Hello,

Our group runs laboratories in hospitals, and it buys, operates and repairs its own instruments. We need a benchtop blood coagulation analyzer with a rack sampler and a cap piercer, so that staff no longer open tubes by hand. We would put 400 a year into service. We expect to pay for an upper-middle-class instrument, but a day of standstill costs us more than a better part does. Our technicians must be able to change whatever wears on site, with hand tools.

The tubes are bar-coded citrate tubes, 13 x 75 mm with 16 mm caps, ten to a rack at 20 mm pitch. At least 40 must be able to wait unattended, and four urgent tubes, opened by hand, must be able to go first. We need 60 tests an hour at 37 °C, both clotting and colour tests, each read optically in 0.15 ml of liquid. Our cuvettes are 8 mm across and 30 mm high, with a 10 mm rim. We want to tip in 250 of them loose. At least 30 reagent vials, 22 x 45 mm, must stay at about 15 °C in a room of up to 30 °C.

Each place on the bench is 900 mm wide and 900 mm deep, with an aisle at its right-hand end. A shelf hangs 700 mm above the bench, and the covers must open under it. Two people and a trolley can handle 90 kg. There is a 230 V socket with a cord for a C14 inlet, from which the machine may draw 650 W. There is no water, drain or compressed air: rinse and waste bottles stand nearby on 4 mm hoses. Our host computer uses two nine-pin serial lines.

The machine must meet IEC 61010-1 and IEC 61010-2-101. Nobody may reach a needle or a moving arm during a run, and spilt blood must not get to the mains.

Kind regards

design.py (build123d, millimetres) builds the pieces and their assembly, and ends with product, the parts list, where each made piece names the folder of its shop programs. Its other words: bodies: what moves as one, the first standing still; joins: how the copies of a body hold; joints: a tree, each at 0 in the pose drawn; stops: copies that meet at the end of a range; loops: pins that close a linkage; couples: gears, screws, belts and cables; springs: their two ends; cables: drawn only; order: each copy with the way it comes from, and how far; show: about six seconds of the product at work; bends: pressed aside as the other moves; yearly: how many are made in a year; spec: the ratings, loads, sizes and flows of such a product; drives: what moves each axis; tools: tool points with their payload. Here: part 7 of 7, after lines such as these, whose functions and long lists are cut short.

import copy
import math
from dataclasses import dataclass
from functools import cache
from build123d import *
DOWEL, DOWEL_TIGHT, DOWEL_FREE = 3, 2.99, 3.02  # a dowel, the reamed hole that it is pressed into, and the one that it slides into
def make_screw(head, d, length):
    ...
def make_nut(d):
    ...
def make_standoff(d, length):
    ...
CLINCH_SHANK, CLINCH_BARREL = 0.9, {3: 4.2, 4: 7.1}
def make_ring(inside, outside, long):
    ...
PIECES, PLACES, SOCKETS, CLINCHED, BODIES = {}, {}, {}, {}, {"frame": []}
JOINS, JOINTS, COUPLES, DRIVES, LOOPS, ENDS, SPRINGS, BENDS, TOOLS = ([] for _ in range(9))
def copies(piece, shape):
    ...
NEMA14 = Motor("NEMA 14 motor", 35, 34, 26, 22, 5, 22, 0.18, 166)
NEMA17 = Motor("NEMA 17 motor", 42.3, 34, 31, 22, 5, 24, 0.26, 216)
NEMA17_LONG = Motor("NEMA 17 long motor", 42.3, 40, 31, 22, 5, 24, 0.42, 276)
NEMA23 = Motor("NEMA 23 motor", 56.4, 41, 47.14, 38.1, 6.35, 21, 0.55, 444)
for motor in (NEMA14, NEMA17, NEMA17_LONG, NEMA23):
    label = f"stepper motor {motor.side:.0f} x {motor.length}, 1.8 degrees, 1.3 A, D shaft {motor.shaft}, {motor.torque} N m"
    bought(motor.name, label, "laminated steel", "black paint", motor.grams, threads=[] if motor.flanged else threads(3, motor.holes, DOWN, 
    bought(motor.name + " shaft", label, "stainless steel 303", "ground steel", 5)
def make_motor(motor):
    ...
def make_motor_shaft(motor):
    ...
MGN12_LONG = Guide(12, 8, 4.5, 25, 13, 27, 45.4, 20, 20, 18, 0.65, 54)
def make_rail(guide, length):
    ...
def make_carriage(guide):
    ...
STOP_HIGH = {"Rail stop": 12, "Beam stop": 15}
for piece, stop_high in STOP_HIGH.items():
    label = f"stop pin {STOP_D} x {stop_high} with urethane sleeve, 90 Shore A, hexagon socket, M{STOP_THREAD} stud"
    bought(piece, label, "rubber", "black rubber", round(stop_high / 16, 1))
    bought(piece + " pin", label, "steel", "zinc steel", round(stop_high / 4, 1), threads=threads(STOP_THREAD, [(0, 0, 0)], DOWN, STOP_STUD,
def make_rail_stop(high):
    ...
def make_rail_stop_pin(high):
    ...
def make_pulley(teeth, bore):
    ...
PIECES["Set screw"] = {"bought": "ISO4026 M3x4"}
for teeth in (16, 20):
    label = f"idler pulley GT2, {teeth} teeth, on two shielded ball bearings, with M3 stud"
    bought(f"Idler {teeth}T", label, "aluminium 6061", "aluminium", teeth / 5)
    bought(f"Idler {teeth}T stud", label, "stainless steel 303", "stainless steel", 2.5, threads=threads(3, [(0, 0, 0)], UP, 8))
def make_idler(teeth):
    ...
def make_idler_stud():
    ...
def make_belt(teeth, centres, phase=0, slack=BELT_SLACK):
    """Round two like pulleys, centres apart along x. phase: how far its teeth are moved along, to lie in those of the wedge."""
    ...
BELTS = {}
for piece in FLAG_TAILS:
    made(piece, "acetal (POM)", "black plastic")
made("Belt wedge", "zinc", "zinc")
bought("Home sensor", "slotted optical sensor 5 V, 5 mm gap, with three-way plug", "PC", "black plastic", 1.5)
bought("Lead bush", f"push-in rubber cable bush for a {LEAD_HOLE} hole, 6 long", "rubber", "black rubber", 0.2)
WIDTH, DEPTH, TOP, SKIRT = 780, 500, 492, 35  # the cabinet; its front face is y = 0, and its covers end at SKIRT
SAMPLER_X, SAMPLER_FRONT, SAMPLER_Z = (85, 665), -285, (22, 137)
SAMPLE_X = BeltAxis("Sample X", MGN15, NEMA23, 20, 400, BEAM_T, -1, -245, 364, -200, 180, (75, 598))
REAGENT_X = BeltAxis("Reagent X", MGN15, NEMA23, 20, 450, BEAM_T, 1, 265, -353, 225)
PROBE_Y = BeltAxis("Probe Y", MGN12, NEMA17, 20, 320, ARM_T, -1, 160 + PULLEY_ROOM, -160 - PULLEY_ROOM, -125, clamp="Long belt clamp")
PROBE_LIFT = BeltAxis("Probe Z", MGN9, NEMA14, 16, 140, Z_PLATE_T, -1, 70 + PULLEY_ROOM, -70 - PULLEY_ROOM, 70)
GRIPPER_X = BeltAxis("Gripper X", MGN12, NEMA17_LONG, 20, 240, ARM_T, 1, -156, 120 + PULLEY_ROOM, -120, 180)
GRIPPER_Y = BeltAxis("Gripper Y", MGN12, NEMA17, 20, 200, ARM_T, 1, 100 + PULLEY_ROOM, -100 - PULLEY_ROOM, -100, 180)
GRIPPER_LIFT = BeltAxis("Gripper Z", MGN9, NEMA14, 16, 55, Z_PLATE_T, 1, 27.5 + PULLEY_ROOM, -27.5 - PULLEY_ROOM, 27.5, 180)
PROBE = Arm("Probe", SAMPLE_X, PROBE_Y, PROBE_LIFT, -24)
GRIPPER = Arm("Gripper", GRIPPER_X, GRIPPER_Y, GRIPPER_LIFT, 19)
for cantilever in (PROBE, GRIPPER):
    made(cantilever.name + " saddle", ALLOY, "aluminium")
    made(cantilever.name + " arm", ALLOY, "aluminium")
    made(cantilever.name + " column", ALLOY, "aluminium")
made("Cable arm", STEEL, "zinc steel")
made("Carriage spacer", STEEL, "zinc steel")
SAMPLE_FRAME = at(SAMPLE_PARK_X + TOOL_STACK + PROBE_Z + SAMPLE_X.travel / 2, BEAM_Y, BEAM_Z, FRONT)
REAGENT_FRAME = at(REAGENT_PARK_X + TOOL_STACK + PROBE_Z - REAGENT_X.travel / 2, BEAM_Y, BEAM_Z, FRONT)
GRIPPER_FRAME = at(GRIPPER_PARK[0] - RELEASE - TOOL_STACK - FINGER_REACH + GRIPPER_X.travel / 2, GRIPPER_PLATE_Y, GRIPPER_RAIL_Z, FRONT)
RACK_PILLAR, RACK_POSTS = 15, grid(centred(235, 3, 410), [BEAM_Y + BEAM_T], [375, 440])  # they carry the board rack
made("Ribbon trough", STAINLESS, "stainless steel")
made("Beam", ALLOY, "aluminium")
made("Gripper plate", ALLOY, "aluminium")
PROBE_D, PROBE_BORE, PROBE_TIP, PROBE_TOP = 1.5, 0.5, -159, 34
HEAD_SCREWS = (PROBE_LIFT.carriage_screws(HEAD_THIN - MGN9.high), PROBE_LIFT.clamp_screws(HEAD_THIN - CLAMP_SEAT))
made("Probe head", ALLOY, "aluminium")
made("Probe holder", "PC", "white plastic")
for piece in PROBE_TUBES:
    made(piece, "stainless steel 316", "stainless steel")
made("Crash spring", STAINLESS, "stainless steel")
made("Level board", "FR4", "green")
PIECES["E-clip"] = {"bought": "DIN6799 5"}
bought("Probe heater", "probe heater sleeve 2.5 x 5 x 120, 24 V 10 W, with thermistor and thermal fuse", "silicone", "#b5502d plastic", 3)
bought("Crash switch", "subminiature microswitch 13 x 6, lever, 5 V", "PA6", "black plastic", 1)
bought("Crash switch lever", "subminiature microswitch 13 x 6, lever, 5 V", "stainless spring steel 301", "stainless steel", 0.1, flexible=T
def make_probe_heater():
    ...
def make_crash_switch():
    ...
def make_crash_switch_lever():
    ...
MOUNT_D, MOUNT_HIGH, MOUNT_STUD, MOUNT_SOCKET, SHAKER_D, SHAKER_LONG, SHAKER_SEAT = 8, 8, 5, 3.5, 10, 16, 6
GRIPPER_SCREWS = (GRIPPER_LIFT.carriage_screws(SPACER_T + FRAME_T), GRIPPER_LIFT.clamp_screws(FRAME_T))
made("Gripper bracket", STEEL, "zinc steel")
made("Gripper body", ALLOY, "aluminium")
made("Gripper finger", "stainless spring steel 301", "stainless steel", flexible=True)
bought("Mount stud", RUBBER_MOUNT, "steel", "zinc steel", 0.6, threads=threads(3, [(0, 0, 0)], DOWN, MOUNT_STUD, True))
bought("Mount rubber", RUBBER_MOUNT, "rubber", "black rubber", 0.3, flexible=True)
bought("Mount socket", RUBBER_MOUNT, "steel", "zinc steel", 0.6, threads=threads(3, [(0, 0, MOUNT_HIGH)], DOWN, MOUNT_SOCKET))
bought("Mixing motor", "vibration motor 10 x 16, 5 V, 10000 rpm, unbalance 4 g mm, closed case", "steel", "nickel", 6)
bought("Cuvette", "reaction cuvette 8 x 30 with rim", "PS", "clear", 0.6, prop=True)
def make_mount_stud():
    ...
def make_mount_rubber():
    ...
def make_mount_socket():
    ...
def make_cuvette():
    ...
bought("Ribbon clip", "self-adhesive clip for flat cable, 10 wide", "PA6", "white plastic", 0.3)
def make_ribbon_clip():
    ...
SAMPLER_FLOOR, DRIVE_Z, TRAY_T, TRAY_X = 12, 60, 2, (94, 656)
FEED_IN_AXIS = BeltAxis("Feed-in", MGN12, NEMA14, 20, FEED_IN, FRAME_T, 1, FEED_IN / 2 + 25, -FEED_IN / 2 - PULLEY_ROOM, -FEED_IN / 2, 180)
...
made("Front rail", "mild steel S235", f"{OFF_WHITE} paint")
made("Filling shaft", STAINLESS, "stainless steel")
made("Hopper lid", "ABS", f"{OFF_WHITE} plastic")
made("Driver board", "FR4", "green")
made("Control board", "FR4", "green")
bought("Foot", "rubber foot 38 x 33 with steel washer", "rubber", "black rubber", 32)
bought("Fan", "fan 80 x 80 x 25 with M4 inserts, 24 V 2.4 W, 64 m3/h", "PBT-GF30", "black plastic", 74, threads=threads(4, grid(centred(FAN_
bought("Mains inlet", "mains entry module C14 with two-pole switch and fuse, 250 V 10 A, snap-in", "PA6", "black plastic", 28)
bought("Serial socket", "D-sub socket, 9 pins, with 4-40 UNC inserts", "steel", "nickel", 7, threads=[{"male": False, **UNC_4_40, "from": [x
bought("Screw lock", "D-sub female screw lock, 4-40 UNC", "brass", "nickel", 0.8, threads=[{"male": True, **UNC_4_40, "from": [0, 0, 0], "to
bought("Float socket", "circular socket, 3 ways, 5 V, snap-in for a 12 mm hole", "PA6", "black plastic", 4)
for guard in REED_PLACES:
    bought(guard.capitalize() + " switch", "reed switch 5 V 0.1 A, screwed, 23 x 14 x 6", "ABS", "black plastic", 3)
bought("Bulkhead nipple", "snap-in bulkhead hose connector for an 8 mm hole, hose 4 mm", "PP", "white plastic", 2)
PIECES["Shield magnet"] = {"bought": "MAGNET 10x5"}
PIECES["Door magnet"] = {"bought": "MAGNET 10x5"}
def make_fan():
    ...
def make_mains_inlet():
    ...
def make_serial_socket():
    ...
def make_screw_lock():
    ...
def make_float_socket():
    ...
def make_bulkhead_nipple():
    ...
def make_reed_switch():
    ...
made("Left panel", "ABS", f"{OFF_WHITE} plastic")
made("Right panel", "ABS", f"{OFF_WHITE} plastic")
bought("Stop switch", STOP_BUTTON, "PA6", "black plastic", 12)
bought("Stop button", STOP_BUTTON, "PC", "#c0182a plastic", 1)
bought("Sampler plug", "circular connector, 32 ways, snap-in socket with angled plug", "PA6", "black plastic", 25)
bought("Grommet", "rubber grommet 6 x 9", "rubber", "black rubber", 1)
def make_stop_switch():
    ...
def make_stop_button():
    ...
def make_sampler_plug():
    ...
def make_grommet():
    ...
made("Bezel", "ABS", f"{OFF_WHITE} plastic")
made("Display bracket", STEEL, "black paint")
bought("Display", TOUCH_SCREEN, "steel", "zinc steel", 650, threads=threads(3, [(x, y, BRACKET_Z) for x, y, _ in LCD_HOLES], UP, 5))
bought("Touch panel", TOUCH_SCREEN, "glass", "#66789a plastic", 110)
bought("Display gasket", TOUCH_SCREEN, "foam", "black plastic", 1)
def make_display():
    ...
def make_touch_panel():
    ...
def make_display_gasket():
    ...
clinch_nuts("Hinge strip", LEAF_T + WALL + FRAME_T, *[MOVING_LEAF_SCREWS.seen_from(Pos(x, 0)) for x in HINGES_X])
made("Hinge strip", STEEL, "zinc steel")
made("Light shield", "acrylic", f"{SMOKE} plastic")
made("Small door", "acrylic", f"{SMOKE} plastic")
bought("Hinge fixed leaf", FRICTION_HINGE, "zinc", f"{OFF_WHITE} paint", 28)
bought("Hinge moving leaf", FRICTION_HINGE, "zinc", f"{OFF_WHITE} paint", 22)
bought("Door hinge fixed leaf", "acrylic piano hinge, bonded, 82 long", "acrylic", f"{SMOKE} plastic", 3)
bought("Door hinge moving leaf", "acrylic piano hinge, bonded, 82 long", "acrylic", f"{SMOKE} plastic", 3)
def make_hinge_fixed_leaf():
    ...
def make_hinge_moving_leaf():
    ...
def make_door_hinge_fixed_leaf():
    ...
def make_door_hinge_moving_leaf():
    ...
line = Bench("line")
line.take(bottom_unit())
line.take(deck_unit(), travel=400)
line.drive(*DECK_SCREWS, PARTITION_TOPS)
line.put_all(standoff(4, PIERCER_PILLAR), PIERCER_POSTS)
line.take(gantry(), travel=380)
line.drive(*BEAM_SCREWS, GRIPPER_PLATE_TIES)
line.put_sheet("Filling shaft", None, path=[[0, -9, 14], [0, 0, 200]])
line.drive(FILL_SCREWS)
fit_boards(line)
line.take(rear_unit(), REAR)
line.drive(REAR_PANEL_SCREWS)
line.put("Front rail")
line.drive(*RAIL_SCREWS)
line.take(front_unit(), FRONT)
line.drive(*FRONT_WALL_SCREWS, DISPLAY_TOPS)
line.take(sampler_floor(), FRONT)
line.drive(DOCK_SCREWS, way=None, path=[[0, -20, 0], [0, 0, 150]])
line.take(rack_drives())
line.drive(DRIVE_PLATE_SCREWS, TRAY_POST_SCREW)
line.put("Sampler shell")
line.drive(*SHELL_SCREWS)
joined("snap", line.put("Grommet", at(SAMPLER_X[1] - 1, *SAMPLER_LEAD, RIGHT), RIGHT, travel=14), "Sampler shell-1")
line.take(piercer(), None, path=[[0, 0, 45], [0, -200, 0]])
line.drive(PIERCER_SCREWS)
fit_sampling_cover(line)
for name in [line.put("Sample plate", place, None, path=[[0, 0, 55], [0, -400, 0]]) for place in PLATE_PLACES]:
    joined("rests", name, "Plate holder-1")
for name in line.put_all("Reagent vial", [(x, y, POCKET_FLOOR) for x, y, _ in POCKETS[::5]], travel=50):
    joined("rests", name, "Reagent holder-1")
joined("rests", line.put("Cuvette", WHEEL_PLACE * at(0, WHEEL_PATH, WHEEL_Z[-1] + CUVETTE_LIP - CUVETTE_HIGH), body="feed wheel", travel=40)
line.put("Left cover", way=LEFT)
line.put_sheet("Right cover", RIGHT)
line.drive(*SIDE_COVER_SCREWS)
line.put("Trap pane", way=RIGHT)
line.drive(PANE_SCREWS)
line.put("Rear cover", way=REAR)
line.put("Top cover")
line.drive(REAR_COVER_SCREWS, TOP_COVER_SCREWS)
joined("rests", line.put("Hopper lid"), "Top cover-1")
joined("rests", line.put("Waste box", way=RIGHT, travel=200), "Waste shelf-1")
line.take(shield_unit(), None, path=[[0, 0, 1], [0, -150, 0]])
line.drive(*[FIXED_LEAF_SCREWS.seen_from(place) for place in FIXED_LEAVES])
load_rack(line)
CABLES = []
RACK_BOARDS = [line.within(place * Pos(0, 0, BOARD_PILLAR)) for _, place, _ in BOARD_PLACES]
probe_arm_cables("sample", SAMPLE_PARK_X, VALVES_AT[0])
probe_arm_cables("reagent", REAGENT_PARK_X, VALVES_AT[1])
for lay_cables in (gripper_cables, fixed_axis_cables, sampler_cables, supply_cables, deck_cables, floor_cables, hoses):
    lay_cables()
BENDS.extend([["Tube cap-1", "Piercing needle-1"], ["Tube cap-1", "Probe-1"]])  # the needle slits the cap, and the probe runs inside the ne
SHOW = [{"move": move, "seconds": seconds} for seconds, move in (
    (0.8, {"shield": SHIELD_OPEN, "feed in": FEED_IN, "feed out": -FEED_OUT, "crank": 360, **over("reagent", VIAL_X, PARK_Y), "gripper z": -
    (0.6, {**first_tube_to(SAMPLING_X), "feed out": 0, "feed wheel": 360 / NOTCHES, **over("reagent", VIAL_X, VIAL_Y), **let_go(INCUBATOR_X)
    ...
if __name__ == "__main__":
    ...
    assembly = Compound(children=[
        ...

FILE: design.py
        *copies("Changeover valve", make_changeover_valve()),  # Changeover valve
        *copies("Tube fitting 2", make_tube_fitting(2)),  # Tube fitting 2
        *copies("Tube fitting 4", make_tube_fitting(4)),  # Tube fitting 4
        *copies("Standoff M4x40", make_standoff(4, PIERCER_PILLAR)),  # Standoff M4x40
        *copies("Standoff M4x15", make_standoff(4, RACK_PILLAR)),  # Standoff M4x15
        *copies("Standoff M4x100", make_standoff(4, TRAY_PILLAR)),  # Standoff M4x100
        *copies("Dowel 3x8", make_pin(DOWEL, 8)),  # Dowel 3x8
        *copies("Dowel 3x10", make_pin(DOWEL, 10)),  # Dowel 3x10
        *copies("Dowel 3x12", make_pin(DOWEL, 12)),  # Dowel 3x12
        *copies("Ribbon clip", make_ribbon_clip()),  # Ribbon clip
        *copies("NEMA 17 long motor", make_motor(NEMA17_LONG)),  # NEMA 17 long motor
        *copies("NEMA 17 long motor shaft", make_motor_shaft(NEMA17_LONG)),  # NEMA 17 long motor shaft
        *copies("Pulley 20T bore 5", make_pulley(20, 5)),  # Pulley 20T bore 5
        *copies("Gripper X rail", make_rail(GRIPPER_X.guide, GRIPPER_X.rail_length)),  # Gripper X rail
        *copies("Gripper X carriage", make_carriage(GRIPPER_X.guide)),  # Gripper X carriage
        *copies("Rail stop", make_rail_stop(STOP_HIGH["Rail stop"])),  # Rail stop
        *copies("Rail stop pin", make_rail_stop_pin(STOP_HIGH["Rail stop"])),  # Rail stop pin
        *copies("Beam stop", make_rail_stop(STOP_HIGH["Beam stop"])),  # Beam stop
        *copies("Beam stop pin", make_rail_stop_pin(STOP_HIGH["Beam stop"])),  # Beam stop pin
        *copies("Idler 20T stud", make_idler_stud()),  # Idler 20T stud
        *copies("Idler 20T", make_idler(20)),  # Idler 20T
        *copies("Gripper X belt", make_belt(*BELTS["Gripper X"])),  # Gripper X belt
        *copies("NEMA 17 motor", make_motor(NEMA17)),  # NEMA 17 motor
        *copies("NEMA 17 motor shaft", make_motor_shaft(NEMA17)),  # NEMA 17 motor shaft
        *copies("Gripper Y rail", make_rail(GRIPPER_Y.guide, GRIPPER_Y.rail_length)),  # Gripper Y rail
        *copies("Gripper Y carriage", make_carriage(GRIPPER_Y.guide)),  # Gripper Y carriage
        *copies("Gripper Y belt", make_belt(*BELTS["Gripper Y"])),  # Gripper Y belt
        *copies("NEMA 14 motor", make_motor(NEMA14)),  # NEMA 14 motor
        *copies("NEMA 14 motor shaft", make_motor_shaft(NEMA14)),  # NEMA 14 motor shaft
        *copies("Pulley 16T bore 5", make_pulley(16, 5)),  # Pulley 16T bore 5
        *copies("Gripper Z rail", make_rail(GRIPPER_LIFT.guide, GRIPPER_LIFT.rail_length)),  # Gripper Z rail
        *copies("Gripper Z carriage", make_carriage(GRIPPER_LIFT.guide)),  # Gripper Z carriage
        *copies("Idler 16T stud", make_idler_stud()),  # Idler 16T stud
        *copies("Idler 16T", make_idler(16)),  # Idler 16T
        *copies("Gripper Z belt", make_belt(*BELTS["Gripper Z"])),  # Gripper Z belt
        *copies("Mixing motor", make_disc(SHAKER_D, SHAKER_LONG)),  # Mixing motor
        *copies("Mount stud", make_mount_stud()),  # Mount stud
        *copies("Mount rubber", make_mount_rubber()),  # Mount rubber
        *copies("Mount socket", make_mount_socket()),  # Mount socket
        *copies("Nut M2", make_nut(2)),  # Nut M2
        *copies("Cuvette", make_cuvette()),  # Cuvette
        *copies("Sample X rail", make_rail(SAMPLE_X.guide, SAMPLE_X.rail_length)),  # Sample X rail
        *copies("Sample X carriage", make_carriage(SAMPLE_X.guide)),  # Sample X carriage
        *copies("NEMA 23 motor", make_motor(NEMA23)),  # NEMA 23 motor
        *copies("NEMA 23 motor shaft", make_motor_shaft(NEMA23)),  # NEMA 23 motor shaft
        *copies("Pulley 20T bore 6.35", make_pulley(20, 6.35)),  # Pulley 20T bore 6.35
        *copies("Sample X belt", make_belt(*BELTS["Sample X"])),  # Sample X belt
        *copies("Reagent X belt", make_belt(*BELTS["Reagent X"])),  # Reagent X belt
        *copies("Probe Y rail", make_rail(PROBE_Y.guide, PROBE_Y.rail_length)),  # Probe Y rail
        *copies("Probe Y carriage", make_carriage(PROBE_Y.guide)),  # Probe Y carriage
        *copies("Probe Y belt", make_belt(*BELTS["Probe Y"])),  # Probe Y belt
        *copies("Probe Z rail", make_rail(PROBE_LIFT.guide, PROBE_LIFT.rail_length)),  # Probe Z rail
        *copies("Probe Z carriage", make_carriage(PROBE_LIFT.guide)),  # Probe Z carriage
        *copies("Probe Z belt", make_belt(*BELTS["Probe Z"])),  # Probe Z belt
        *copies("Standoff M3x6", make_standoff(3, 6)),  # Standoff M3x6
        *copies("Crash switch", make_crash_switch()),  # Crash switch
        *copies("Crash switch lever", make_crash_switch_lever()),  # Crash switch lever
        *copies("Probe heater", make_probe_heater()),  # Probe heater
        *copies("Clinch standoff M3x10", make_ring(3, CLINCH_BARREL[3], 10)),  # Clinch standoff M3x10
        *copies("Fan", make_fan()),  # Fan
        *copies("Serial socket", make_serial_socket()),  # Serial socket
        *copies("Screw lock", make_screw_lock()),  # Screw lock
        *copies("Float socket", make_float_socket()),  # Float socket
        *copies("Mains inlet", make_mains_inlet()),  # Mains inlet
        *copies("Bulkhead nipple", make_bulkhead_nipple()),  # Bulkhead nipple
        *copies("Stop switch", make_stop_switch()),  # Stop switch
        *copies("Stop button", make_stop_button()),  # Stop button
        *copies("Sampler plug", make_sampler_plug()),  # Sampler plug
        *copies("Shield switch", make_reed_switch()),  # Shield switch
        *copies("Door switch", make_reed_switch()),  # Door switch
        *copies("Display", make_display()),  # Display
        *copies("Touch panel", make_touch_panel()),  # Touch panel
        *copies("Display gasket", make_display_gasket()),  # Display gasket
        *copies("Sampler foot", make_foot(25, SAMPLER_FLOOR)),  # Sampler foot
        *copies("Feed-in rail", make_rail(FEED_IN_AXIS.guide, FEED_IN_AXIS.rail_length)),  # Feed-in rail
        *copies("Feed-in carriage", make_carriage(FEED_IN_AXIS.guide)),  # Feed-in carriage
        *copies("Feed-in belt", make_belt(*BELTS["Feed-in"])),  # Feed-in belt
        *copies("Shift rail", make_rail(SHIFT_AXIS.guide, SHIFT_AXIS.rail_length)),  # Shift rail
        *copies("Shift carriage", make_carriage(SHIFT_AXIS.guide)),  # Shift carriage
        *copies("Shift belt", make_belt(*BELTS["Shift"])),  # Shift belt
        *copies("Feed-out rail", make_rail(FEED_OUT_AXIS.guide, FEED_OUT_AXIS.rail_length)),  # Feed-out rail
        *copies("Feed-out carriage", make_carriage(FEED_OUT_AXIS.guide)),  # Feed-out carriage
        *copies("Feed-out belt", make_belt(*BELTS["Feed-out"])),  # Feed-out belt
        *copies("Grommet", make_grommet()),  # Grommet
        *copies("Bearing outer ring", make_ring(9.2, BEARING[1], BEARING[2])),  # Bearing outer ring
        *copies("Bearing inner ring", make_ring(BEARING[0], 8.5, BEARING[2])),  # Bearing inner ring
        *copies("Piercer screw", make_piercer_screw()),  # Piercer screw
        *copies("Piercer nut", make_piercer_nut()),  # Piercer nut
        *copies("Pulley 30T bore 8", make_pulley(30, SPINDLE_D)),  # Pulley 30T bore 8
        *copies("Pulley 30T bore 6.35", make_pulley(30, 6.35)),  # Pulley 30T bore 6.35
        *copies("Piercer belt", make_belt(*BELTS["Piercer"], slack=0)),  # Piercer belt
        *copies("Piercer rail", make_rail(MGN12_LONG, PIERCER_RAIL_LONG)),  # Piercer rail
        *copies("Piercer carriage", make_carriage(MGN12_LONG)),  # Piercer carriage
        *copies("Barcode reader", make_barcode_reader()),  # Barcode reader
        *copies("Mirror", make_mirror()),  # Mirror
        *copies("Sample plate", make_sample_plate()),  # Sample plate
        *copies("Reagent vial", make_reagent_vial()),  # Reagent vial
        *copies("Shield magnet", make_disc(10, 5)),  # Shield magnet
        *copies("Door magnet", make_disc(10, 5)),  # Door magnet
        *copies("Door hinge fixed leaf", make_door_hinge_fixed_leaf()),  # Door hinge fixed leaf
        *copies("Door hinge moving leaf", make_door_hinge_moving_leaf()),  # Door hinge moving leaf
        *copies("Hinge fixed leaf", make_hinge_fixed_leaf()),  # Hinge fixed leaf
        *copies("Hinge moving leaf", make_hinge_moving_leaf()),  # Hinge moving leaf
        *copies("Sample tube", make_sample_tube()),  # Sample tube
        *copies("Tube cap", make_tube_cap()),  # Tube cap
        *copies("Button screw M4x10", make_screw("Button", 4, 10)),  # Button screw M4x10
        *copies("Button screw M4x6", make_screw("Button", 4, 6)),  # Button screw M4x6
        *copies("Button screw M3x6", make_screw("Button", 3, 6)),  # Button screw M3x6
        *copies("Button screw M4x8", make_screw("Button", 4, 8)),  # Button screw M4x8
        *copies("Button screw M4x16", make_screw("Button", 4, 16)),  # Button screw M4x16
        *copies("Cap screw M4x25", make_screw("Cap", 4, 25)),  # Cap screw M4x25
        *copies("Button screw M4x12", make_screw("Button", 4, 12)),  # Button screw M4x12
        *copies("Button screw M3x10", make_screw("Button", 3, 10)),  # Button screw M3x10
        *copies("Button screw M3x12", make_screw("Button", 3, 12)),  # Button screw M3x12
        *copies("Button screw M3x16", make_screw("Button", 3, 16)),  # Button screw M3x16
        *copies("Button screw M3x8", make_screw("Button", 3, 8)),  # Button screw M3x8
        *copies("Tapping screw 2.9x13", make_screw("Tapping", 2.9, 13)),  # Tapping screw 2.9x13
        *copies("Cap screw M3x8", make_screw("Cap", 3, 8)),  # Cap screw M3x8
        *copies("Cap screw M3x6", make_screw("Cap", 3, 6)),  # Cap screw M3x6
        *copies("Cap screw M2x16", make_screw("Cap", 2, 16)),  # Cap screw M2x16
        *copies("Cap screw M3x10", make_screw("Cap", 3, 10)),  # Cap screw M3x10
        *copies("Cap screw M4x10", make_screw("Cap", 4, 10)),  # Cap screw M4x10
        *copies("Cap screw M2x10", make_screw("Cap", 2, 10)),  # Cap screw M2x10
        *copies("Tapping screw 2.9x8", make_screw("Tapping", 2.9, 8)),  # Tapping screw 2.9x8
        *copies("Tapping screw 2.9x9.5", make_screw("Tapping", 2.9, 9.5)),  # Tapping screw 2.9x9.5
        *copies("Button screw M3x5", make_screw("Button", 3, 5)),  # Button screw M3x5
        *copies("Cap screw M3x16", make_screw("Cap", 3, 16)),  # Cap screw M3x16
        *copies("Tapping screw 2.9x16", make_screw("Tapping", 2.9, 16)),  # Tapping screw 2.9x16
        *copies("Countersunk screw M4x12", make_screw("Countersunk", 4, 12)),  # Countersunk screw M4x12
    ])

product = {
    "name": "Benchtop blood coagulation analyzer with rack sampler and cap piercer",
    "yearly": 400,
    "pieces": {name: PIECES[name] for name in PLACES},
    "bodies": BODIES,
    "joins": JOINS,
    "joints": JOINTS,
    "stops": ENDS,
    "loops": LOOPS,
    "couples": COUPLES,
    "springs": SPRINGS,
    "bends": BENDS,
    "drives": DRIVES,
    "tools": TOOLS,
    # Supplies: 230 V from the fused, switched inlet feeds the motor supply (24 V, 25 A) and the logic supply (5 V, 10 A); base and rear panel are earthed at studs.
    # 24 V: 5 A to each driver board, behind a 6.3 A fuse, and 11 A to the control board, where each load, the probe heater and the regulator has its own fuse.
    # 5 V: 2 A through a fuse on the control board to display and barcode reader. Each board makes its own 5 V for logic and sensors with a switching regulator.
    # Steppers, 1.3 A: each has a 2 A chopper on a driver board and a seven-core cable, of which three cores run on to its home sensor; AXIS_PLUGS names them.
    # The control board switches compressor (3.8 A), coolers (2.5 A, in series), lamp, three heaters, three fans, ten valves, scoop motor and mixer (5 V), each with its own transistor and cable.
    # It reads the thermistors, the vacuum, pressure, feeder, track, rack and cap sensors, the floats of trap and bottles, both level boards with their crash switches, the detector boards, the barcode reader and the touch panel.
    # The stop button lies in series with a relay coil on each of the three boards; the relays cut the 24 V to all choppers, the scoop motor and the compressor.
    # The shield switch and the door switch gate the step pulses in hardware: with either open, every stepper stands and holds. No axis has a brake.
    # A second gate guards the needle: below its park, its driver can only step upward, unless the sensors see both a rack and a cap under it.
    "cables": CABLES,
    "order": line.steps,
    "show": SHOW,
    "spec": {"size": [WASTE_HANDLE[1], DEPTH - SAMPLER_FRONT, 500], "grams": 78000, "volts": 230, "watts": 650,  # the mass is an estimate
             "hot": {"Block heater-1": 45, "Block heater-2": 45, "Probe heater-1": 40},  # held there by their thermistors, for 37 in the liquid
             "flows": [{"of": "water", "bar": 1, "in": list((place * Pos(0, 0, PROBE_TOP - 1)).position), "out": list((place * Pos(0, 0, PROBE_TIP + 1)).position), "bore": 0.4} for place in PLACES["Probe holder"]]},
}
